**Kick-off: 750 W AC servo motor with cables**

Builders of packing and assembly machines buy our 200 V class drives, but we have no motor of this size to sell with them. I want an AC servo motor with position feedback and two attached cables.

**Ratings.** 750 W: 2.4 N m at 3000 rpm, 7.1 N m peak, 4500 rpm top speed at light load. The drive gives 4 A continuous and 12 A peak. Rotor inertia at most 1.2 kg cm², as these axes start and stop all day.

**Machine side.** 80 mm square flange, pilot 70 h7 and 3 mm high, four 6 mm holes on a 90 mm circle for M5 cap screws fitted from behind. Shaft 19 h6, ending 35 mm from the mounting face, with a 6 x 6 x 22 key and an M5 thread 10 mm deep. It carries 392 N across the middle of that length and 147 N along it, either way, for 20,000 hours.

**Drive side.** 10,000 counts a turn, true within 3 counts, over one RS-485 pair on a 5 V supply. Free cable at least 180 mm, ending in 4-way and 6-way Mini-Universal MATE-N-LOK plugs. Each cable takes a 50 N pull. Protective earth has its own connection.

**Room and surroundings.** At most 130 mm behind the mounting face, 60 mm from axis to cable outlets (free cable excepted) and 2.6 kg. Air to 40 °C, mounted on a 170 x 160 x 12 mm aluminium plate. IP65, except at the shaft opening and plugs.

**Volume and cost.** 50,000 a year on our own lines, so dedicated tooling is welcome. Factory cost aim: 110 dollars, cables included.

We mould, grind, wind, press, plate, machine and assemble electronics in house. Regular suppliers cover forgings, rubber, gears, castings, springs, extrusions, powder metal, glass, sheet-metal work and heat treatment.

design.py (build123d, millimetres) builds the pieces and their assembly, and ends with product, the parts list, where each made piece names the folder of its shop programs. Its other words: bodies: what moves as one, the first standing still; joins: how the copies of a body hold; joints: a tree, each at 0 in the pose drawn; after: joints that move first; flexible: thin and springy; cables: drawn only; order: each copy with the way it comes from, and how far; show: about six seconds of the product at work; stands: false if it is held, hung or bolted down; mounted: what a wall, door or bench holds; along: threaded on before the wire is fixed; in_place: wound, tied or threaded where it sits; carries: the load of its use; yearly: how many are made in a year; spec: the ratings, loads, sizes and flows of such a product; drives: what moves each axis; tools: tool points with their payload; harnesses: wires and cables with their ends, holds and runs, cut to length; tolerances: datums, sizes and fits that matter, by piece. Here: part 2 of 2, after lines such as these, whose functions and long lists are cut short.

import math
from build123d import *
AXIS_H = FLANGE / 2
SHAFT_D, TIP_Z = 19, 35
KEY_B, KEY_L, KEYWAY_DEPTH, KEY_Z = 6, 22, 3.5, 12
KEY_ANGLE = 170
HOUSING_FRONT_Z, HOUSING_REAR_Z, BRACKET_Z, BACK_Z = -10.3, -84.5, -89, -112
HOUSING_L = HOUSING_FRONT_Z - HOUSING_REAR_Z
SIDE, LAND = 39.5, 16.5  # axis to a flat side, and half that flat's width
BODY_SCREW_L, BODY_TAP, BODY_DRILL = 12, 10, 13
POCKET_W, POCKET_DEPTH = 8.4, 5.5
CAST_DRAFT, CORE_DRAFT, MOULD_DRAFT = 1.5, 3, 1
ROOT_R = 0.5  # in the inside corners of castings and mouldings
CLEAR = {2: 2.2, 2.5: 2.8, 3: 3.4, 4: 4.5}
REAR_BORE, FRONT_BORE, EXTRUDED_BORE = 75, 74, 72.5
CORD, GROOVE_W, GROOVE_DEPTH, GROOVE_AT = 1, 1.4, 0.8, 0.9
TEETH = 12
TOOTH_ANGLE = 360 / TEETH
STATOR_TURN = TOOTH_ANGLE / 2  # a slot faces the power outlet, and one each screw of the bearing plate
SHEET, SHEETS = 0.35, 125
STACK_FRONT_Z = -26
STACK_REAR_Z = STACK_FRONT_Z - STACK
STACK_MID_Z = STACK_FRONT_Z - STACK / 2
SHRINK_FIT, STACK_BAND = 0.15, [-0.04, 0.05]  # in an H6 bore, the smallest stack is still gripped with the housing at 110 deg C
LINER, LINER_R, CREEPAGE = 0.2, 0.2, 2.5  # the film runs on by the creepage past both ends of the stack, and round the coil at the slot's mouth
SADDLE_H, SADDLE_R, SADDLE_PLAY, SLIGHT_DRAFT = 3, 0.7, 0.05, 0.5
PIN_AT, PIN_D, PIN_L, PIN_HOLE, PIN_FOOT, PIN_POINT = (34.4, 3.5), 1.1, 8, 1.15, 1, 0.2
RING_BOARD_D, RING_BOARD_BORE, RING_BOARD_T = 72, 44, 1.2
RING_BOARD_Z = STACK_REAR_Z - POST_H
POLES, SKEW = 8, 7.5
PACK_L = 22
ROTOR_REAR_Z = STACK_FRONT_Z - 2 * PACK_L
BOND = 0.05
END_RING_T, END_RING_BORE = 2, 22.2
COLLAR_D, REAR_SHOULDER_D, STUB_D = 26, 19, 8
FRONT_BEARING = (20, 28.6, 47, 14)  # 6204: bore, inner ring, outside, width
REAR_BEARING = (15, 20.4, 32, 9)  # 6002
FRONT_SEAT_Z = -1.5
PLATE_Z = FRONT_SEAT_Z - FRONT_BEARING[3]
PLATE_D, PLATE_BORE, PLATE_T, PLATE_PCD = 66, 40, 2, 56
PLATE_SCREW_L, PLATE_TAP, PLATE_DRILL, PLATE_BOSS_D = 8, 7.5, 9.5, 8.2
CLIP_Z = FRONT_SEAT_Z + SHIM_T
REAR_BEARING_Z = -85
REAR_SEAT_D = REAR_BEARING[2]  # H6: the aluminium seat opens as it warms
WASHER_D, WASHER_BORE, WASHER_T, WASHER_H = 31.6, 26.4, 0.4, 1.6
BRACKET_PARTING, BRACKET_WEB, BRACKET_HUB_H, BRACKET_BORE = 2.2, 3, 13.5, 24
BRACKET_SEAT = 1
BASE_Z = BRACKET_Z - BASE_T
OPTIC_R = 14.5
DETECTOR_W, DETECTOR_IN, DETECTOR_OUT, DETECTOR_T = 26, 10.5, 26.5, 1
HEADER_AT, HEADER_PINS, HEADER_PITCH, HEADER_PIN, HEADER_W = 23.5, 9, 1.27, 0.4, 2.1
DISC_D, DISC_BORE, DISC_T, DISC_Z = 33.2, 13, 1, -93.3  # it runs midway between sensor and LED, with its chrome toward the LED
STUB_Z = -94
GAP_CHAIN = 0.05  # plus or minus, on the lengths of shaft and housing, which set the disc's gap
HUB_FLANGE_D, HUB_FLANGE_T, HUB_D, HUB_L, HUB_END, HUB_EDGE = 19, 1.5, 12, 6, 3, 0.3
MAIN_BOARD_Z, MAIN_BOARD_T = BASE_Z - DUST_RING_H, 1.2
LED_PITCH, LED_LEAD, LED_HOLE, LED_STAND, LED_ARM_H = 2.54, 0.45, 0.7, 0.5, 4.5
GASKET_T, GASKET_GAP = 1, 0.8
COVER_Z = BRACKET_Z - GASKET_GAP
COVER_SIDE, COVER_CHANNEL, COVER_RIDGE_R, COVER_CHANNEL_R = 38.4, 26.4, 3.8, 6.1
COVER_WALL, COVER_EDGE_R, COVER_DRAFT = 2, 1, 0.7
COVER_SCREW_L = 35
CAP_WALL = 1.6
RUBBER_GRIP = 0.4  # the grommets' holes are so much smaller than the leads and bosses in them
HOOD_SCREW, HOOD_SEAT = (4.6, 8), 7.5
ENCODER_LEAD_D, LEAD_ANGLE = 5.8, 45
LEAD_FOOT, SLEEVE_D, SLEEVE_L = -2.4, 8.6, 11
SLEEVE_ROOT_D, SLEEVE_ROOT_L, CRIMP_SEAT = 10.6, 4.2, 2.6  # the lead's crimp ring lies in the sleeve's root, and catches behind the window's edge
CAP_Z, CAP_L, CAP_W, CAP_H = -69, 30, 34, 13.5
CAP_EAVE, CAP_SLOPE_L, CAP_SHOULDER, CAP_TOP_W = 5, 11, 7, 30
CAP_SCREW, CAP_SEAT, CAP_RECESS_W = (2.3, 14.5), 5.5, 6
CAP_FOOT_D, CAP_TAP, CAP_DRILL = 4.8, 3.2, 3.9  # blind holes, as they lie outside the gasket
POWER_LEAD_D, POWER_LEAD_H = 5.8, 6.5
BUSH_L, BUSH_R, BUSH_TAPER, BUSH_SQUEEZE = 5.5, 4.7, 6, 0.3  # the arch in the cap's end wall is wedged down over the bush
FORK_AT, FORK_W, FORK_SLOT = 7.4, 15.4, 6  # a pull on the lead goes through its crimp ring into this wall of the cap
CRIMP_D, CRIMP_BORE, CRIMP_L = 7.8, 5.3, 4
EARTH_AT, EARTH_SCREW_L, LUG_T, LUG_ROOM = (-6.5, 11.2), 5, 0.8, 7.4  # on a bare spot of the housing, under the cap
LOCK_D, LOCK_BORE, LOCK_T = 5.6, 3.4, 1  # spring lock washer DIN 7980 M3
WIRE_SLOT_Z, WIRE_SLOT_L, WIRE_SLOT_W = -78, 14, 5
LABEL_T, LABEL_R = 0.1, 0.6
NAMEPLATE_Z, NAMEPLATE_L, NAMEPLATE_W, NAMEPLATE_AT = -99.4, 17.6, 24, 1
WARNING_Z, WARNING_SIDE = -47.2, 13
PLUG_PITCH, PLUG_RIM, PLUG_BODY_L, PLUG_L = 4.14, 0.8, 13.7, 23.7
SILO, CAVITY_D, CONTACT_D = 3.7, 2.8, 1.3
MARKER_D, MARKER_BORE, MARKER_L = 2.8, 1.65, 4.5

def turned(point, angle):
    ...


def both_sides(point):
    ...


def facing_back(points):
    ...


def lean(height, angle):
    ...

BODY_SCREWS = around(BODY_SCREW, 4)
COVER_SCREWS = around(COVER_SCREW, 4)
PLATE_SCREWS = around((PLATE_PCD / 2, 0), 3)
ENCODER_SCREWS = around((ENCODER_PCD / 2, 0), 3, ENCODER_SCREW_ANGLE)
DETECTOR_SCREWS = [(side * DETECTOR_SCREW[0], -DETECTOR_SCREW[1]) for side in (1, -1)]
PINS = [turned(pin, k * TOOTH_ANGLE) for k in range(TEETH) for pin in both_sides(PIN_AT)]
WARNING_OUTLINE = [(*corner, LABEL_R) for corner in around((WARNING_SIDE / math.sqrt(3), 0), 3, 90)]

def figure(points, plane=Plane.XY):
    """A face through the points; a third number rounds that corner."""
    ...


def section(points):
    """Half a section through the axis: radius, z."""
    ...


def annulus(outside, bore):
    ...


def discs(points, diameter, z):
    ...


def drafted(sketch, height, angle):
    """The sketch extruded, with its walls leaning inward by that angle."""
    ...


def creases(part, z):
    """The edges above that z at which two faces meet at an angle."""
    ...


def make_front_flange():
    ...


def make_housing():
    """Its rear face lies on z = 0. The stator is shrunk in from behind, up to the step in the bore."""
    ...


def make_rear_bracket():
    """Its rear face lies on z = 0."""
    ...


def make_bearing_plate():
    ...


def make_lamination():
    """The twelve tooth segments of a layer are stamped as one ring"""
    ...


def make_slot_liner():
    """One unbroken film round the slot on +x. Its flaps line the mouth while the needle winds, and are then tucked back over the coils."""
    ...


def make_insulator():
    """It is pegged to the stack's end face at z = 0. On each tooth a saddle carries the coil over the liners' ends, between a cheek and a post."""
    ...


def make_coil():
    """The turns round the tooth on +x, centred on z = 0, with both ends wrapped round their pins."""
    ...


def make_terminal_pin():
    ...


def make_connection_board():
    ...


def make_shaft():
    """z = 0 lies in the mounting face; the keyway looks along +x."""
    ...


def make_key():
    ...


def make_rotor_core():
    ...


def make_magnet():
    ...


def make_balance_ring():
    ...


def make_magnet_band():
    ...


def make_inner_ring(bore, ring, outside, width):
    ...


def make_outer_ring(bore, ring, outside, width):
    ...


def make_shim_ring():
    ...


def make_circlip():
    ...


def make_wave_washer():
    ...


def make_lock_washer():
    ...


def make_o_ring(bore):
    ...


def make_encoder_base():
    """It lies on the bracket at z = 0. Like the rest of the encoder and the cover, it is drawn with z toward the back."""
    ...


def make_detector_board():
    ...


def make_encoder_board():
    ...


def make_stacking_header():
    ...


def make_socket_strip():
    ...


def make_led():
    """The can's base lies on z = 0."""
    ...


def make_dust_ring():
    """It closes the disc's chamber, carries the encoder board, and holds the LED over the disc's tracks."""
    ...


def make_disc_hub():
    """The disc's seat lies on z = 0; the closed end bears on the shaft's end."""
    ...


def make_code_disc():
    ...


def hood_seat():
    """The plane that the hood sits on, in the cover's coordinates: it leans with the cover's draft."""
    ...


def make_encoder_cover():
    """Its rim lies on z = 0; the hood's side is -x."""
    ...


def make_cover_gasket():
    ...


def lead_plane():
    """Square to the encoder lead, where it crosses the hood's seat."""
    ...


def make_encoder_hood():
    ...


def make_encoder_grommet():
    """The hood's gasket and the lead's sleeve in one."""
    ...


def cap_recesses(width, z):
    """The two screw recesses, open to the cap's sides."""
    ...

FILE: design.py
def cap_form(wall):
    """The power cap's outside or, with a wall, the room under it."""
    x, y, top = CAP_L / 2 - wall, CAP_W / 2 - wall, CAP_H - wall
    draft = lean(top - GASKET_GAP, MOULD_DRAFT)
    flank = [(y, GASKET_GAP), (y - draft / 2, CAP_SHOULDER - wall / 6), (CAP_TOP_W / 2 - 0.75 * wall, top, 0.8)]
    with BuildPart() as form:
        extrude(section([(-x, GASKET_GAP), (x, GASKET_GAP), (x - draft, top + 0.01, 0.8), (CAP_SLOPE_L - CAP_L / 2 + wall / 3, top + 0.01),
                         (draft / 3 - x, CAP_EAVE - wall / 2, 0.8)]), CAP_W, both=True)
        extrude(figure([*flank, *facing_back(flank)[::-1]], Plane.YZ), CAP_L, both=True, mode=Mode.INTERSECT)
        add(drafted(cap_recesses(CAP_RECESS_W + 2 * wall, CAP_H), (0 if wall else CAP_SEAT) - CAP_H, MOULD_DRAFT), mode=Mode.SUBTRACT)
    return form.part


def lead_arch(radius, taper, start, length):
    """An arch round the power lead from x = start, whose legs spread down to the housing by that angle."""
    y, rise = turned((radius, 0), taper)
    spring = POWER_LEAD_H + rise
    foot = y + lean(spring, taper)
    with BuildPart() as arch:
        with BuildSketch(Plane.YZ.offset(start)):
            with BuildLine():
                Polyline((-y, spring), (-foot, 0), (foot, 0), (y, spring))
                ThreePointArc((y, spring), (0, POWER_LEAD_H + radius), (-y, spring))
            make_face()
        extrude(amount=length)
    return arch.part


def cap_room():
    """The room under the cap. Behind the end wall stands a box for the bush, whose back is the fork."""
    with BuildPart() as room:
        add(cap_form(CAP_WALL))
        outer, inner = FORK_W / 2, FORK_W / 2 - CAP_WALL
        side = [(FORK_AT, outer, 1.5), (CAP_L / 2, outer), (CAP_L / 2, inner), (FORK_AT + CAP_WALL, inner, 0.8)]
        box = figure([*side, *[(x, -y, *r) for x, y, *r in side[::-1]]], Plane.XY.offset(CAP_H - 1))
        add(drafted(box, 1 - CAP_H, SLIGHT_DRAFT), mode=Mode.SUBTRACT)
        fillet(creases(room.part, GASKET_GAP), ROOT_R)
        add(lead_arch(FORK_SLOT / 2, MOULD_DRAFT, FORK_AT - 1, CAP_WALL + 2))
        add(lead_arch(BUSH_R - BUSH_SQUEEZE, BUSH_TAPER, CAP_L / 2 - CAP_WALL - 1, CAP_WALL + 2))
    return room.part


BUSH_FROM = CAP_L / 2 - BUSH_L


def power_lead_bore():
    with BuildPart() as bore:
        with BuildSketch(Plane.YZ.offset(BUSH_FROM)):
            with Locations((0, POWER_LEAD_H)):
                Circle((POWER_LEAD_D - RUBBER_GRIP) / 2)
        extrude(amount=BUSH_L)
    return bore.part


def make_power_cap():
    with BuildPart() as cap:
        add(cap_form(0))
        add(cap_room(), mode=Mode.SUBTRACT)
        extrude(discs(both_sides(CAP_SCREW), CAP_FOOT_D, GASKET_GAP), -GASKET_GAP)  # feet that limit the gasket's squeeze
        with Locations(*both_sides(CAP_SCREW)):
            Hole(CLEAR[2.5] / 2)
    return cap.part


def make_power_grommet():
    """The cap's gasket and the lead's bush in one, so that the seal runs unbroken round the rim and over the lead."""
    with BuildPart() as grommet:
        with BuildSketch() as plan:
            RectangleRounded(CAP_L, CAP_W, 0.5)
            add(cap_recesses(CAP_FOOT_D, 0), mode=Mode.SUBTRACT)
            back, front, side = WIRE_SLOT_Z - WIRE_SLOT_W / 2 - CAP_Z - 0.5, FORK_AT - CRIMP_L, WIRE_SLOT_L / 2 + 1.5
            x, y = [v + LUG_ROOM / 2 for v in EARTH_AT]
            add(figure([(back, -side, 2), (front, -side, 2), (front, side, 2), (x + 2, side, 1), (x, side + 2, 1), (x, y, 2), (back, y, 2)]), mode=Mode.SUBTRACT)
        extrude(plan.sketch, GASKET_T)
        add(lead_arch(BUSH_R, BUSH_TAPER, BUSH_FROM, BUSH_L))
        add(power_lead_bore(), mode=Mode.SUBTRACT)
    return grommet.part


def make_crimp_ring():
    """As crimped into the lead's jacket."""
    with BuildPart() as ring:
        extrude(annulus(CRIMP_D, CRIMP_BORE), CRIMP_L)
        chamfer(ring.edges().filter_by(GeomType.CIRCLE).group_by(SortBy.RADIUS)[0], 0.3)
    return ring.part


def make_nameplate():
    with BuildPart() as label:
        with BuildSketch():
            RectangleRounded(NAMEPLATE_L, NAMEPLATE_W, LABEL_R)
        extrude(amount=LABEL_T)
    return label.part


def make_warning_label():
    with BuildPart() as label:
        extrude(figure(WARNING_OUTLINE), LABEL_T)
    return label.part


def cavities(columns):
    return [((k - (columns - 1) / 2) * PLUG_PITCH, row * PLUG_PITCH / 2) for row in (1, -1) for k in range(columns)]


def make_plug(columns):
    """The wires enter at z = 0; the latch is on +y."""
    width, half = columns * PLUG_PITCH + 2 * PLUG_RIM, PLUG_PITCH + PLUG_RIM
    latch = [(0, 9.5), (1.8, 9.5), (2.4, 2), (4.4, 2), (4.4, 4), (3.6, 5), (3.1, 18), (2.2, 20.5), (0.6, 18.2), (1.8, 18.2), (1.8, 12), (0, 12)]
    with BuildPart() as plug:
        with BuildSketch():
            RectangleRounded(width, 2 * half, 0.4)
        extrude(amount=PLUG_BODY_L)
        with BuildSketch():  # finger ridges
            RectangleRounded(width + 1.2, 2 * half + 0.6, 0.4)
        extrude(amount=1.2)
        with BuildSketch():
            with Locations(*cavities(columns)):
                RectangleRounded(SILO, SILO, 0.6)
        extrude(amount=PLUG_L)
        extrude(figure([(half + y, z) for y, z in latch], Plane.YZ), 1.8, both=True)
        with Locations(*cavities(columns)):
            Hole(CAVITY_D / 2)
    return plug.part


def make_contact():
    with BuildPart() as contact:
        revolve(section([(0, 2), (1.1, 2), (1.1, 10), (CAVITY_D / 2, 10), (CAVITY_D / 2, 13), (CONTACT_D / 2, 14), (CONTACT_D / 2, PLUG_L - 1.5, 0.5), (0, PLUG_L - 1.5)]), Axis.Z)
    return contact.part


def make_wire_marker():
    with BuildPart() as marker:
        extrude(annulus(MARKER_D, MARKER_BORE), MARKER_L)
    return marker.part


def shank(d, length):
    return [(0, -length), (0.38 * d, -length), (d / 2, 0.12 * d - length), (d / 2, 0)]


def make_socket_screw(d, length, head_d, head_h, key, crown=0.3):
    with BuildPart() as screw:
        revolve(section([*shank(d, length), (head_d / 2, 0), (head_d / 2, head_h, crown), (0, head_h)]), Axis.Z)
        with BuildSketch(Plane.XY.offset(head_h)):
            RegularPolygon(key / 2, 6, major_radius=False)
        extrude(amount=-0.55 * head_h, mode=Mode.SUBTRACT)
    return screw.part


def make_pan_screw(d, length, head_d, head_h, pointed=False):
    stem = [(0, -length), (0.2, -length), (d / 2, 0.8 * d - length), (d / 2, 0)] if pointed else shank(d, length)
    with BuildPart() as screw:
        revolve(section([*stem, (head_d / 2, 0), (head_d / 2, head_h, 0.55 * head_h), (0, head_h)]), Axis.Z)
        with BuildSketch(Plane.XY.offset(head_h)):
            Rectangle(d, d / 4)
            Rectangle(d / 4, d)
        extrude(amount=-0.6 * head_h, mode=Mode.SUBTRACT)
    return screw.part


# Places in the product: the shaft points along +x, the leads leave toward +y
def forward(z, angle=0):
    return Location(Plane((z, 0, AXIS_H), x_dir=(0, 1, 0), z_dir=(1, 0, 0))) * Rot(0, 0, angle)


def backward(z, angle=0):
    return forward(z, angle) * Rot(0, 180, 0)


def point(place, x=0, y=0, z=0):
    return [round(v, 3) for v in (place * Pos(x, y, z)).position]


def way(place, x=0, y=0, z=0):
    return [round(a - b, 3) for a, b in zip(point(place, x, y, z), point(place))]


CAP = Location(Plane((CAP_Z, SIDE, AXIS_H), x_dir=(1, 0, 0), z_dir=(0, 1, 0)))
CRIMP = CAP * Location((FORK_AT - CRIMP_L, 0, POWER_LEAD_H), (0, 90, 0))
HOOD = backward(COVER_Z) * Location(hood_seat())
HOOD_LEAD = HOOD * Location(lead_plane())
HOOD_CRIMP = HOOD_LEAD * Pos(0, 0, CRIMP_SEAT - CRIMP_L)
KEY = forward(KEY_Z + KEY_L / 2, KEY_ANGLE) * Location((SHAFT_D / 2 - KEYWAY_DEPTH, 0, 0), (0, 90, 0))
NAMEPLATE = Location((NAMEPLATE_Z, NAMEPLATE_AT, AXIS_H + COVER_SIDE - lean(COVER_Z - NAMEPLATE_Z, COVER_DRAFT)), (0, -COVER_DRAFT, 0))
POWER_PLUG = Location((106, -22, 57), (85, 0, 82))
ENCODER_PLUG = Location((88, -28.5, 57), (37, 0, 180))
MARKER = Location((103.8, -0.2, 52), (78, -7, 0))

if __name__ == "__main__":
    lamination, liner, insulator, coil, pin = make_lamination(), make_slot_liner(), make_insulator(), make_coil(), make_terminal_pin()
    core, magnet, balance_ring, contact, crimp_ring = make_rotor_core(), make_magnet(), make_balance_ring(), make_contact(), make_crimp_ring()
    body_screw = make_socket_screw(4, BODY_SCREW_L, 7, 4, 3)
    button_screw = make_socket_screw(3, PLATE_SCREW_L, 5.7, 1.65, 2, crown=1.3)
    cover_screw, earth_screw = make_pan_screw(3, COVER_SCREW_L, 5.6, 2.4), make_pan_screw(3, EARTH_SCREW_L, 5.6, 2.4)
    encoder_screw, cap_screw = make_pan_screw(2.5, 16, 5, 2.1), make_pan_screw(2.5, 8, 5, 2.1)
    detector_screw, hood_screw = make_pan_screw(2, 6, 4, 1.6), make_pan_screw(2.2, 9.5, 4.2, 1.8, pointed=True)
    teeth = [STATOR_TURN + k * TOOTH_ANGLE for k in range(TEETH)]
    packs = [forward(ROTOR_REAR_Z + PACK_L, KEY_ANGLE), forward(ROTOR_REAR_Z, KEY_ANGLE + SKEW)]
    assembly = Compound(children=[
        forward(HOUSING_REAR_Z) * make_housing(),  # Housing-1
        forward(0) * make_front_flange(),  # Front flange-1
        forward(BRACKET_Z) * make_rear_bracket(),  # Rear bracket-1
        *[forward(-POCKET_DEPTH) * Pos(p) * body_screw for p in BODY_SCREWS],  # Body screw
        *[backward(BRACKET_Z + BRACKET_SEAT) * Pos(p) * body_screw for p in facing_back(BODY_SCREWS)],  # Body screw
        forward(HOUSING_FRONT_Z - GROOVE_AT - GROOVE_W / 2) * make_o_ring(FRONT_BORE - 2 * CORD),  # Front O-ring-1
        forward(HOUSING_REAR_Z + GROOVE_AT + GROOVE_W / 2) * make_o_ring(REAR_BORE - 2 * CORD),  # Rear O-ring-1
        *[forward(STACK_REAR_Z + k * SHEET, STATOR_TURN) * lamination for k in range(SHEETS)],  # Stator lamination
        *[forward(STACK_REAR_Z - CREEPAGE, a + TOOTH_ANGLE / 2) * liner for a in teeth],  # Slot liner
        forward(STACK_REAR_Z, STATOR_TURN) * Rot(180, 0, 0) * insulator,  # Insulator-1
        forward(STACK_FRONT_Z, STATOR_TURN) * insulator,  # Insulator-2
        *[forward(STACK_MID_Z, a) * coil for a in teeth],  # Stator coil
        *[forward(STACK_REAR_Z - PIN_FOOT - PIN_L, STATOR_TURN) * Pos(p) * pin for p in PINS],  # Terminal pin
        backward(RING_BOARD_Z) * make_connection_board(),  # Connection board-1
        forward(0, KEY_ANGLE) * make_shaft(),  # Shaft-1
        KEY * make_key(),  # Key-1
        *[pack * core for pack in packs],  # Rotor core
        *[pack * Location((0, 0, BOND), (0, 0, 360 * k / POLES)) * magnet for pack in packs for k in range(POLES)],  # Rotor magnet
        *[forward(z) * balance_ring for z in (STACK_FRONT_Z, ROTOR_REAR_Z - END_RING_T)],  # Balance ring
        forward(ROTOR_REAR_Z - END_RING_T) * make_magnet_band(),  # Magnet band-1
        forward(PLATE_Z) * make_inner_ring(*FRONT_BEARING),  # Front bearing inner-1
        forward(PLATE_Z) * make_outer_ring(*FRONT_BEARING),  # Front bearing outer-1
        forward(FRONT_SEAT_Z) * make_shim_ring(),  # Shim ring-1
        forward(CLIP_Z) * make_circlip(),  # Circlip-1
        forward(PLATE_Z - PLATE_T) * make_bearing_plate(),  # Bearing plate-1
        *[backward(PLATE_Z - PLATE_T) * Pos(p) * button_screw for p in facing_back(PLATE_SCREWS)],  # Button screw
        forward(REAR_BEARING_Z) * make_inner_ring(*REAR_BEARING),  # Rear bearing inner-1
        forward(REAR_BEARING_Z) * make_outer_ring(*REAR_BEARING),  # Rear bearing outer-1
        forward(REAR_BEARING_Z - WASHER_H) * make_wave_washer(),  # Wave washer-1
        CAP * Pos(*EARTH_AT, LUG_T) * make_lock_washer(),  # Lock washer-1
        CAP * Pos(*EARTH_AT, LUG_T + LOCK_T) * earth_screw,  # Earth screw-1
        backward(BRACKET_Z) * make_encoder_base(),  # Encoder base-1
        backward(BASE_Z) * make_detector_board(),  # Detector board-1
        *[backward(BASE_Z - DETECTOR_T) * Pos(p) * detector_screw for p in DETECTOR_SCREWS],  # Detector screw
        backward(BASE_Z - DETECTOR_T) * Pos(0, -HEADER_AT) * make_stacking_header(),  # Stacking header-1
        backward(DISC_Z) * make_disc_hub(),  # Disc hub-1
        backward(DISC_Z) * make_code_disc(),  # Code disc-1
        backward(DISC_Z - HUB_END) * button_screw,  # Button screw-4
        backward(BASE_Z) * make_dust_ring(),  # Dust ring-1
        forward(MAIN_BOARD_Z + LED_STAND) * Pos(0, -OPTIC_R) * make_led(),  # Encoder LED-1
        forward(MAIN_BOARD_Z) * Pos(0, -HEADER_AT) * make_socket_strip(),  # Socket strip-1
        backward(MAIN_BOARD_Z) * make_encoder_board(),  # Encoder board-1
        *[backward(MAIN_BOARD_Z - MAIN_BOARD_T) * Pos(p) * encoder_screw for p in ENCODER_SCREWS],  # Encoder screw
        forward(BRACKET_Z - GASKET_T) * make_cover_gasket(),  # Cover gasket-1
        backward(COVER_Z) * make_encoder_cover(),  # Encoder cover-1
        *[backward(BACK_Z) * Pos(p) * cover_screw for p in facing_back(COVER_SCREWS)],  # Cover screw
        HOOD * make_encoder_grommet(),  # Encoder grommet-1
        HOOD * make_encoder_hood(),  # Encoder hood-1
        *[HOOD * Pos(*p, HOOD_SEAT) * hood_screw for p in both_sides(HOOD_SCREW)],  # Hood screw
        CAP * make_power_grommet(),  # Power grommet-1
        CRIMP * crimp_ring,  # Crimp ring-1
        HOOD_CRIMP * crimp_ring,  # Crimp ring-2
        CAP * make_power_cap(),  # Power cap-1
        *[CAP * Pos(*p, CAP_SEAT) * cap_screw for p in both_sides(CAP_SCREW)],  # Cap screw
        POWER_PLUG * make_plug(2),  # Power plug-1
        ENCODER_PLUG * make_plug(3),  # Encoder plug-1
        *[POWER_PLUG * Pos(p) * contact for p in cavities(2)],  # Power contact
        *[ENCODER_PLUG * Pos(p) * contact for p in cavities(3)[1:]],  # Encoder contact
        MARKER * make_wire_marker(),  # Wire marker-1
        NAMEPLATE * make_nameplate(),  # Nameplate-1
        Location((WARNING_Z, 0, AXIS_H + SIDE)) * make_warning_label(),  # Warning label-1
    ])


def copies(name, last, first=1):
    return [f"{name}-{k}" for k in range(first, last + 1)]


def put(names, side, travel):
    return {"put": [names] if isinstance(names, str) else names, "from": side, "travel": travel}


def made(name, material, finish):
    return {name: {"folder": name.lower().replace(" ", "_"), "material": material, "finish": finish}}


FRONT, BACK, LEADS, TOP = [1, 0, 0], [-1, 0, 0], [0, 1, 0], [0, 0, 1]
BLACK = "#1d1f22 plastic"
LAMINATIONS = copies("Stator lamination", SHEETS)
POWER_PLUG_KIT = "AMP Mini-Universal MATE-N-LOK plug 172167-1 with four crimp pins, 600 V 9 A"
ENCODER_PLUG_KIT = "AMP Mini-Universal MATE-N-LOK plug 172168-1 with five crimp pins"
POWER_CORES = [("U", "red", 4), ("V", "white", 4), ("W", "black", 4), ("PE", "green-yellow", 0)]  # net, colour, amps, in the order of the plug's pins
ENCODER_CORES = [("+5V", "white", 0.15, 4), ("GND", "black", 0.15, 5), ("PS", "blue", 0.03, 2), ("PS_N", "violet", 0.03, 3), ("SCREEN", "grey", 0, 6)]  # and the plug's pin
WIRE_ROOM = forward((RING_BOARD_Z - RING_BOARD_T + HOUSING_REAR_Z) / 2 - 0.5)

product = {
    "name": "AC servo motor 750 W, 80 mm flange",
    "yearly": 50000,
    "pieces": {
        **made("Housing", "aluminium 6061-T6", "aluminium"),
        **made("Front flange", "aluminium A380", "aluminium"),
        **made("Rear bracket", "aluminium A380", "aluminium"),
        **made("Bearing plate", "galvanised steel DX51D", "zinc steel"),
        **made("Stator lamination", "electrical steel M270-35A", "steel"),
        **made("Slot liner", "PET", "#f2f0e6 plastic"),  # class F slot laminate: polyester film faced with aramid paper
        **made("Insulator", "PPS-GF40", "#b89a6a plastic"),
        **made("Terminal pin", "brass C260", "tin"),
        **made("Connection board", "FR4", "green"),
        **made("Shaft", "steel C45", "bright steel"),
        **made("Rotor core", "sintered steel", "steel"),
        **made("Balance ring", "aluminium 5052-H32", "aluminium"),
        **made("Encoder base", "PPS-GF40", BLACK),
        **made("Detector board", "FR4", "green"),
        **made("Disc hub", "aluminium 6061-T6", "aluminium"),
        **made("Dust ring", "PPS-GF40", BLACK),
        **made("Encoder board", "FR4", "green"),
        **made("Cover gasket", "rubber HNBR", "black rubber"),
        **made("Encoder cover", "PBT-GF30 V0", BLACK),
        **made("Encoder grommet", "rubber NBR", "black rubber"),
        **made("Encoder hood", "PBT-GF30 V0", BLACK),
        **made("Power grommet", "rubber HNBR", "black rubber"),
        **made("Power cap", "PBT-GF30 V0", BLACK),
        **made("Nameplate", "PET", "#eeeeea plastic"),
        **made("Warning label", "PET", "#f0dc32 plastic"),
        "Stator coil": {"bought": "enamelled copper wire 0.75 mm, 0.81 over the enamel, class 180, 48 turns wound in place and varnished", "material": "copper", "finish": "copper", "grams": 23},
        "Rotor magnet": {"bought": "arc magnet NdFeB N45SH, R16.05 x R19.85 x 21.9, poles in turn", "material": "neodymium", "finish": "nickel", "grams": 8},
        "Magnet band": {"bought": "aramid cord 0.2 mm, wound in place and set in epoxy", "material": "aramid cord", "finish": "#c9a53c plastic", "grams": 1.9, "flexible": True},
        # Both bearings are ordered as 2RZ/C3: sealed, with clearance for their tight inner rings, and with polyurea grease for 150 deg C
        "Front bearing inner": {"bought": "BEARING 6204"},
        "Front bearing outer": {"bought": "BEARING 6204"},
        "Shim ring": {"bought": "shim ring 20 x 28 x 1, steel, DIN 988", "material": "steel strip, cold rolled", "finish": "steel", "grams": 2.4},
        "Circlip": {"bought": "shaft circlip DIN 471 20 x 1.2, groove 19 x 1.3", "material": "spring steel", "finish": "blackened spring steel", "grams": 1.3, "flexible": True},
        "Rear bearing inner": {"bought": "BEARING 6002"},
        "Rear bearing outer": {"bought": "BEARING 6002"},
        "Wave washer": {"bought": "wave spring washer for a 32 mm bearing seat, 31.6 x 26.4 x 0.4, free height 3, about 50 N at 1.6", "material": "spring steel", "finish": "bright steel", "grams": 0.74, "flexible": True},
        "Key": {"bought": "parallel key DIN6885 A 6 x 6 x 22, steel C45", "material": "steel C45", "finish": "bright steel", "grams": 5.8},
        "Front O-ring": {"bought": "ORING 72x1", "material": "rubber HNBR"},
        "Rear O-ring": {"bought": "ORING 73x1", "material": "rubber HNBR"},
        "Code disc": {"bought": "chrome-on-glass code disc 33.2 x 13 x 1, 2500 lines, index and 8-pole UVW tracks", "material": "glass", "finish": "clear", "grams": 1.8},
        "Encoder LED": {"bought": "point-source infrared LED for encoders, 850 nm, 50 mA, TO-46 with collimating lens, to 125 C", "material": "steel and glass", "finish": "nickel", "grams": 0.3},
        "Stacking header": {"bought": "board stacking pin header 1 x 9, 1.27 pitch, stack 3.8, mating length 3", "material": "brass pins in LCP", "finish": "black plastic", "grams": 0.2},
        "Socket strip": {"bought": "socket strip 1 x 9, 1.27 pitch, 4.3 high, 1 A", "material": "bronze contacts in LCP", "finish": "black plastic", "grams": 0.2},
        "Power plug": {"bought": POWER_PLUG_KIT, "material": "PA6", "finish": "#ebe7da plastic", "grams": 1.6},
        "Encoder plug": {"bought": ENCODER_PLUG_KIT, "material": "PA6", "finish": "#ebe7da plastic", "grams": 2.2},
        "Power contact": {"bought": POWER_PLUG_KIT, "material": "brass", "finish": "tin", "grams": 0.2},
        "Encoder contact": {"bought": ENCODER_PLUG_KIT, "material": "brass", "finish": "gold", "grams": 0.2},
        "Crimp ring": {"bought": "strain-relief crimp ring for 6 mm cable, 4 long", "material": "brass", "finish": "tin", "grams": 0.9},
        "Wire marker": {"bought": "PVC marker sleeve for 0.75 mm2 wire", "material": "PVC", "finish": "#f2b01e plastic", "grams": 0.03},
        "Body screw": {"bought": "ISO4762 M4x12", "finish": "blackened steel"},
        "Button screw": {"bought": "ISO7380 M3x8"},
        "Cover screw": {"bought": "ISO7045 M3x35", "finish": "blackened steel"},
        "Earth screw": {"bought": "ISO7045 M3x5"},
        "Lock washer": {"bought": "spring lock washer M3, DIN 7980, square section, 3.1 x 5.6 x 1", "material": "zinc steel", "finish": "zinc steel", "grams": 0.1},
        "Encoder screw": {"bought": "ISO7045 M2.5x16"},
        "Cap screw": {"bought": "ISO7045 M2.5x8", "finish": "blackened steel"},
        "Detector screw": {"bought": "ISO7045 M2x6"},
        "Hood screw": {"bought": "TAPPING 2.2x9.5", "finish": "blackened steel"},
    },
    "bodies": {
        "stator": ["Housing-1"],
        "rotor": ["Shaft-1", "Key-1", *copies("Rotor core", 2), *copies("Rotor magnet", 2 * POLES), *copies("Balance ring", 2), "Magnet band-1",
                  "Front bearing inner-1", "Shim ring-1", "Circlip-1", "Rear bearing inner-1", "Disc hub-1", "Code disc-1", "Button screw-4"],
    },
    "joins": [
        *[[a, b, "weld"] for a, b in zip(LAMINATIONS, LAMINATIONS[1:])],  # laser seams along the grooves
        *[[sheet, "Housing-1", "press"] for sheet in LAMINATIONS],  # shrunk in, with the housing at 180 deg C
        *[[f"Terminal pin-{k + 1}", other, how] for k in range(2 * TEETH)
          for other, how in (("Insulator-1", "glue"), (f"Stator coil-{k // 2 + 1}", "solder"), ("Connection board-1", "solder"))],
        *[[f"Stator coil-{k}", other, "tie"] for k in range(1, TEETH + 1)
          for other in ("Insulator-1", "Insulator-2", f"Slot liner-{k}")],  # wound on, then dipped in varnish and baked
        *[[name, "Shaft-1", "press"] for name in (*copies("Rotor core", 2), "Front bearing inner-1", "Rear bearing inner-1", "Key-1")],
        *[[f"Rotor magnet-{k + 1}", f"Rotor core-{k // POLES + 1}", "glue"] for k in range(2 * POLES)],
        *[[f"Balance ring-{k}", other, "glue"] for k in (1, 2) for other in (f"Rotor core-{k}", "Magnet band-1")],
        ["Circlip-1", "Shaft-1", "snap"],
        ["Code disc-1", "Disc hub-1", "glue"],
        ["Button screw-4", "Shaft-1", "glue"],  # thread lock; the body and bearing plate screws get it too
        ["Stacking header-1", "Detector board-1", "solder"],
        ["Socket strip-1", "Encoder board-1", "solder"],
        ["Encoder LED-1", "Encoder board-1", "solder"],
        ["Nameplate-1", "Encoder cover-1", "glue"],
        ["Warning label-1", "Housing-1", "glue"],
    ],
    "joints": [{"name": "shaft", "type": "hinge", "on": "stator", "moves": "rotor", "at": [0, 0, AXIS_H], "axis": FRONT}],
    "drives": [{"joint": "shaft", "by": ["Stator coil-1", "Rotor magnet-1"], "rated": 2.4, "peak": 7.1, "speed": 4500 * 6, "brake": False}],
    "tools": [{"on": "Shaft-1", "at": [TIP_Z / 2, 0, AXIS_H], "payload_kg": 40}],
    "carries": [{"on": ["Shaft-1"], "newtons": 392}, {"on": ["Shaft-1"], "newtons": 147, "way": BACK}],
    "stands": False,
    "mounted": ["Front flange-1"],
    "spec": {"grams": 2300, "volts": 200, "watts": 750, "ip": 65, "mates": [["Front flange-1", "PCD 90"]],  # IP65 but for the shaft opening and the plugs
             "loads": [{"joint": "shaft", "newton_metres": 7.1}, {"on": "Shaft-1", "newtons": 392, "way": [0, 0, -1], "at": [TIP_Z / 2, 0, AXIS_H]}]},
    "tolerances": {
        "Stator lamination": {"features": [{"at": [0, 0, SHEET / 2], "d": REAR_BORE + SHRINK_FIT, "size": STACK_BAND}]},
        "Rear bracket": {"features": [{"at": [REAR_SEAT_D / 2, 0, BRACKET_HUB_H / 2], "size": "H6"}]},
        "Housing": {"features": [{"at": [0, REAR_BORE / 2, HOUSING_L / 2], "size": "H6"}, {"at": [0, SIDE - 1, 0], "place": GAP_CHAIN}]},
        "Shaft": {"features": [{"at": [0, d / 2 - 1, z], "place": GAP_CHAIN} for d, z in ((COLLAR_D, PLATE_Z), (STUB_D, STUB_Z))]},
    },
    # Supply: the drive, in a cabinet of its own with the fuses, overload trip and stop circuit, is left out. There is no brake, thermistor or fan.
    # - U, V, W: from the drive's inverter, 200 V class, 4 A rated and 12 A peak; power plug, power lead, connection board, coils.
    # - PE: power plug, power lead, ring lug under a screw of its own on a bare spot of the housing, inside the power cap.
    # - 5 V, 0.15 A: from the drive; encoder plug, encoder lead, encoder board and LED, socket strip, stacking header, detector board.
    # - PS and PS_N: the position, from the encoder board to the drive's RS-485 input, on a screened pair of the encoder lead.
    "harnesses": [
        {"name": "Power lead", "after": "@earth screw",
         "ends": {"coils": {"board": "Connection board-1", "ref": "J1"},
                  "earth": {"on": "Earth screw-1", "by": "ring M3", "at": point(CAP, *EARTH_AT), "out": way(CAP, 0.4, -0.92), "row": LEADS},
                  "inner": {"by": "strip", "at": point(CRIMP, z=-1.5), "along": FRONT},
                  "outer": {"by": "strip", "at": [104.5, 9.3, 50], "along": [0.45, -0.85, 0.27]},
                  "plug": {"on": "Power plug-1", "drawn": "Power plug-1", "by": "Mini-Fit 2x2", "at": point(POWER_PLUG), "out": way(POWER_PLUG, z=-1), "row": way(POWER_PLUG, x=1)},
                  "V pin": {"on": "Power contact-2", "by": "lead", "at": point(POWER_PLUG, *cavities(2)[1]), "out": way(POWER_PLUG, z=-1),
                            "fitted_in_place": True}},  # crimped in the plug's pin 2 like the others; an end of its own, as its core runs apart through the marker
         "holds": {"crimp": {"by": "Crimp ring-1", "at": point(CRIMP, z=CRIMP_L / 2), "along": FRONT},
                   "bush": {"by": "Power grommet-1", "at": point(CAP, BUSH_FROM + BUSH_L / 2, 0, POWER_LEAD_H), "along": FRONT},
                   "sleeve": {"at": [94.5, 24, 45], "along": [0.72, -0.64, 0.27]},
                   "marker": {"by": "Wire marker-1", "at": point(MARKER, z=MARKER_L / 2), "along": way(MARKER, z=1)}},
         "runs": [["coils", 35, point(WIRE_ROOM, 28), [WIRE_SLOT_Z, SIDE - 1, AXIS_H], "inner"],
                  ["earth", 31, point(CAP, -1, -7, 3), point(CAP, -5, -9, 5), point(CAP, -6, -4, 7), "inner"],
                  ["inner", 3.5, "crimp", 7, "bush"],
                  ["bush", 155.4, [-30, 45, 38], [-4, 43.4, 34], [28, 41, 33], [56, 42, 36], [76, 37.5, 39.5], "sleeve"],
                  {"via": ["sleeve", 18.6, "outer"], "cover": "shrink"},
                  ["outer", 32.5, "plug"],
                  ["outer", 12.5, "marker", 21, "V pin"]],
         "wires": [[net, *ends, f"0.75 mm2 PTFE 600 V {colour}", amps] for k, (net, colour, amps) in enumerate(POWER_CORES, 1)
                   for ends in (("earth.1" if net == "PE" else f"coils.{k}", f"inner.{k}"), (f"outer.{k}", "V pin.1" if net == "V" else f"plug.{k}"))],
         "cables": [{"kind": "4x0.75 cable 125 C", "d": POWER_LEAD_D, "from": "inner", "to": "outer",
                     "cores": [[net, str(k), str(k), colour, amps] for k, (net, colour, amps) in enumerate(POWER_CORES, 1)]}]},

        {"name": "Encoder lead", "after": "@cover",
         "ends": {"board": {"board": "Encoder board-1", "ref": "J1", "fitted_in_place": True, "after": "Cover gasket-1"},
                  "inner": {"by": "strip", "at": point(HOOD_LEAD, z=-4.5), "along": way(HOOD_LEAD, z=1)},
                  "outer": {"by": "strip", "at": [81.3, -7.4, 51], "along": [0.45, -0.89, 0.05]},
                  "plug": {"on": "Encoder plug-1", "drawn": "Encoder plug-1", "by": "Mini-Fit 2x3", "at": point(ENCODER_PLUG), "out": way(ENCODER_PLUG, z=-1), "row": way(ENCODER_PLUG, x=1)}},
         "holds": {"crimp": {"by": "Crimp ring-2", "at": point(HOOD_CRIMP, z=CRIMP_L / 2), "along": way(HOOD_LEAD, z=1)},
                   "bush": {"by": "Encoder grommet-1", "at": point(HOOD_LEAD, z=SLEEVE_L - 3), "along": way(HOOD_LEAD, z=1)},
                   "sleeve": {"at": [71.3, 8.6, 49.5], "along": [0.54, -0.84, 0.1]}},
         "runs": [["board", 60, [-105.5, 6, 56], [-106.5, 18, 54], [-107.5, 29, 41], "inner"],
                  ["inner", 5.1, "crimp", 7.4, "bush"],
                  {"via": ["bush", 195, [-74, 58.8, 40], [-55, 61.5, 40], [-30, 60.7, 40], [-2, 58.8, 40], [25, 54, 41.5], [41, 46.3, 44], [55, 34, 47], "sleeve"], "dressed": True},
                  {"via": ["sleeve", 19, "outer"], "cover": "shrink"},
                  {"via": ["outer", 25, "plug"], "cover": "shrink"}],
         "wires": [[net, *ends, f"AWG26 105 C {colour}", amps] for k, (net, colour, amps, pin) in enumerate(ENCODER_CORES, 1)
                   for ends in ((f"board.{k}", f"inner.{k}"), (f"outer.{k}", f"plug.{pin}"))],
         "cables": [{"kind": "5x0.14 screened cable 105 C", "d": ENCODER_LEAD_D, "from": "inner", "to": "outer",  # two twisted pairs and the screen's drain wire
                     "cores": [[net, str(k), str(k), colour, amps] for k, (net, colour, amps, _) in enumerate(ENCODER_CORES, 1)]}]},
    ],
    "order": [
        {"group": "stator", "steps": [  # the sheets are stacked in a jig in one go
            {"put": LAMINATIONS[:1]},
            *[put(sheet, FRONT, 10) for sheet in LAMINATIONS[1:]],
            put("Insulator-1", BACK, 15),
            put("Insulator-2", FRONT, 15),
            put(copies("Slot liner", TEETH), FRONT, 60),
            put(copies("Terminal pin", 2 * TEETH), BACK, 15),
            {"put": copies("Stator coil", TEETH), "in_place": "wound"},
            put("Connection board-1", BACK, 15)]},
        {"put": ["Housing-1"]},
        put("@stator", BACK, 80),
        put("Power grommet-1", LEADS, 20),  # grommet, crimp ring, marker and plug come on the ready-made lead
        put("Crimp ring-1", LEADS, 20),
        put("Wire marker-1", way(MARKER, z=1), 20),
        put(["Power plug-1", *copies("Power contact", 4)], way(POWER_PLUG, z=1), 20),
        {"group": "earth screw", "steps": [{"put": ["Earth screw-1"]}, put("Lock washer-1", way(CAP, z=-1), 10)]},
        put("@earth screw", LEADS, 20),
        put("Power cap-1", LEADS, 20),
        put(copies("Cap screw", 2), LEADS, 25),
        {"group": "flange", "steps": [{"put": ["Front flange-1"]}, put("Front O-ring-1", BACK, 15)]},
        {"group": "rotor", "steps": [
            {"put": ["Shaft-1"]},
            put("Balance ring-1", BACK, 80),
            put("Rotor core-1", BACK, 80),
            put(copies("Rotor magnet", POLES), BACK, 80),
            put("Rotor core-2", BACK, 60),
            put(copies("Rotor magnet", 2 * POLES, POLES + 1), BACK, 60),
            put("Balance ring-2", BACK, 40),
            {"put": ["Magnet band-1"], "in_place": "wound"},
            put("Bearing plate-1", FRONT, 65),
            put(["Front bearing inner-1", "Front bearing outer-1"], FRONT, 65),
            put("Shim ring-1", FRONT, 45),
            put("Circlip-1", FRONT, 45),
            put(["Rear bearing inner-1", "Rear bearing outer-1"], BACK, 30),
            put("@flange", FRONT, 65),
            put(copies("Button screw", 3), BACK, 90)]},
        put("@rotor", FRONT, 90),
        put(copies("Body screw", 4), FRONT, 25),
        {"group": "bracket", "steps": [
            {"put": ["Rear bracket-1"]},
            put("Rear O-ring-1", FRONT, 15),
            put("Wave washer-1", FRONT, 20)]},
        put("@bracket", BACK, 30),
        put(copies("Body screw", 8, 5), BACK, 25),
        put("Encoder base-1", BACK, 20),
        {"group": "detector", "steps": [{"put": ["Detector board-1"]}, put("Stacking header-1", BACK, 10)]},
        put("@detector", BACK, 20),
        put(copies("Detector screw", 2), BACK, 20),
        put("Disc hub-1", BACK, 25),
        put("Button screw-4", BACK, 20),
        put("Code disc-1", BACK, 20),  # chrome outward; centred on the turning shaft by its track, then bonded
        put("Dust ring-1", BACK, 20),
        {"group": "encoder board", "steps": [{"put": ["Encoder board-1"]}, put(["Encoder LED-1", "Socket strip-1"], FRONT, 10)]},
        put("@encoder board", BACK, 20),
        put(copies("Encoder screw", 3), BACK, 25),
        put("Cover gasket-1", BACK, 30),
        {"group": "cover", "steps": [
            {"put": ["Encoder cover-1"]},
            {"group": "hood", "steps": [{"put": ["Encoder grommet-1"]}, put("Crimp ring-2", way(HOOD_LEAD, z=-1), 15), put("Encoder hood-1", way(HOOD_LEAD, z=1), 25)]},
            put("@hood", way(HOOD, z=1), 20),
            put(copies("Hood screw", 2), way(HOOD, z=1), 20)]},
        put("@cover", BACK, 35),
        put(copies("Cover screw", 4), BACK, 45),
        put(["Encoder plug-1", *copies("Encoder contact", 5)], way(ENCODER_PLUG, z=1), 20),
        put("Key-1", way(KEY, z=1), 15),
        put(["Nameplate-1", "Warning label-1"], TOP, 10),
    ],
    "show": [{"move": {"shaft": 90}, "seconds": 0.7}, {"move": {"shaft": 180}, "seconds": 0.7}, {"move": {"shaft": -180}, "seconds": 1.3},
             {"move": {"shaft": 1080}, "seconds": 3.3, "steady": True}],
}
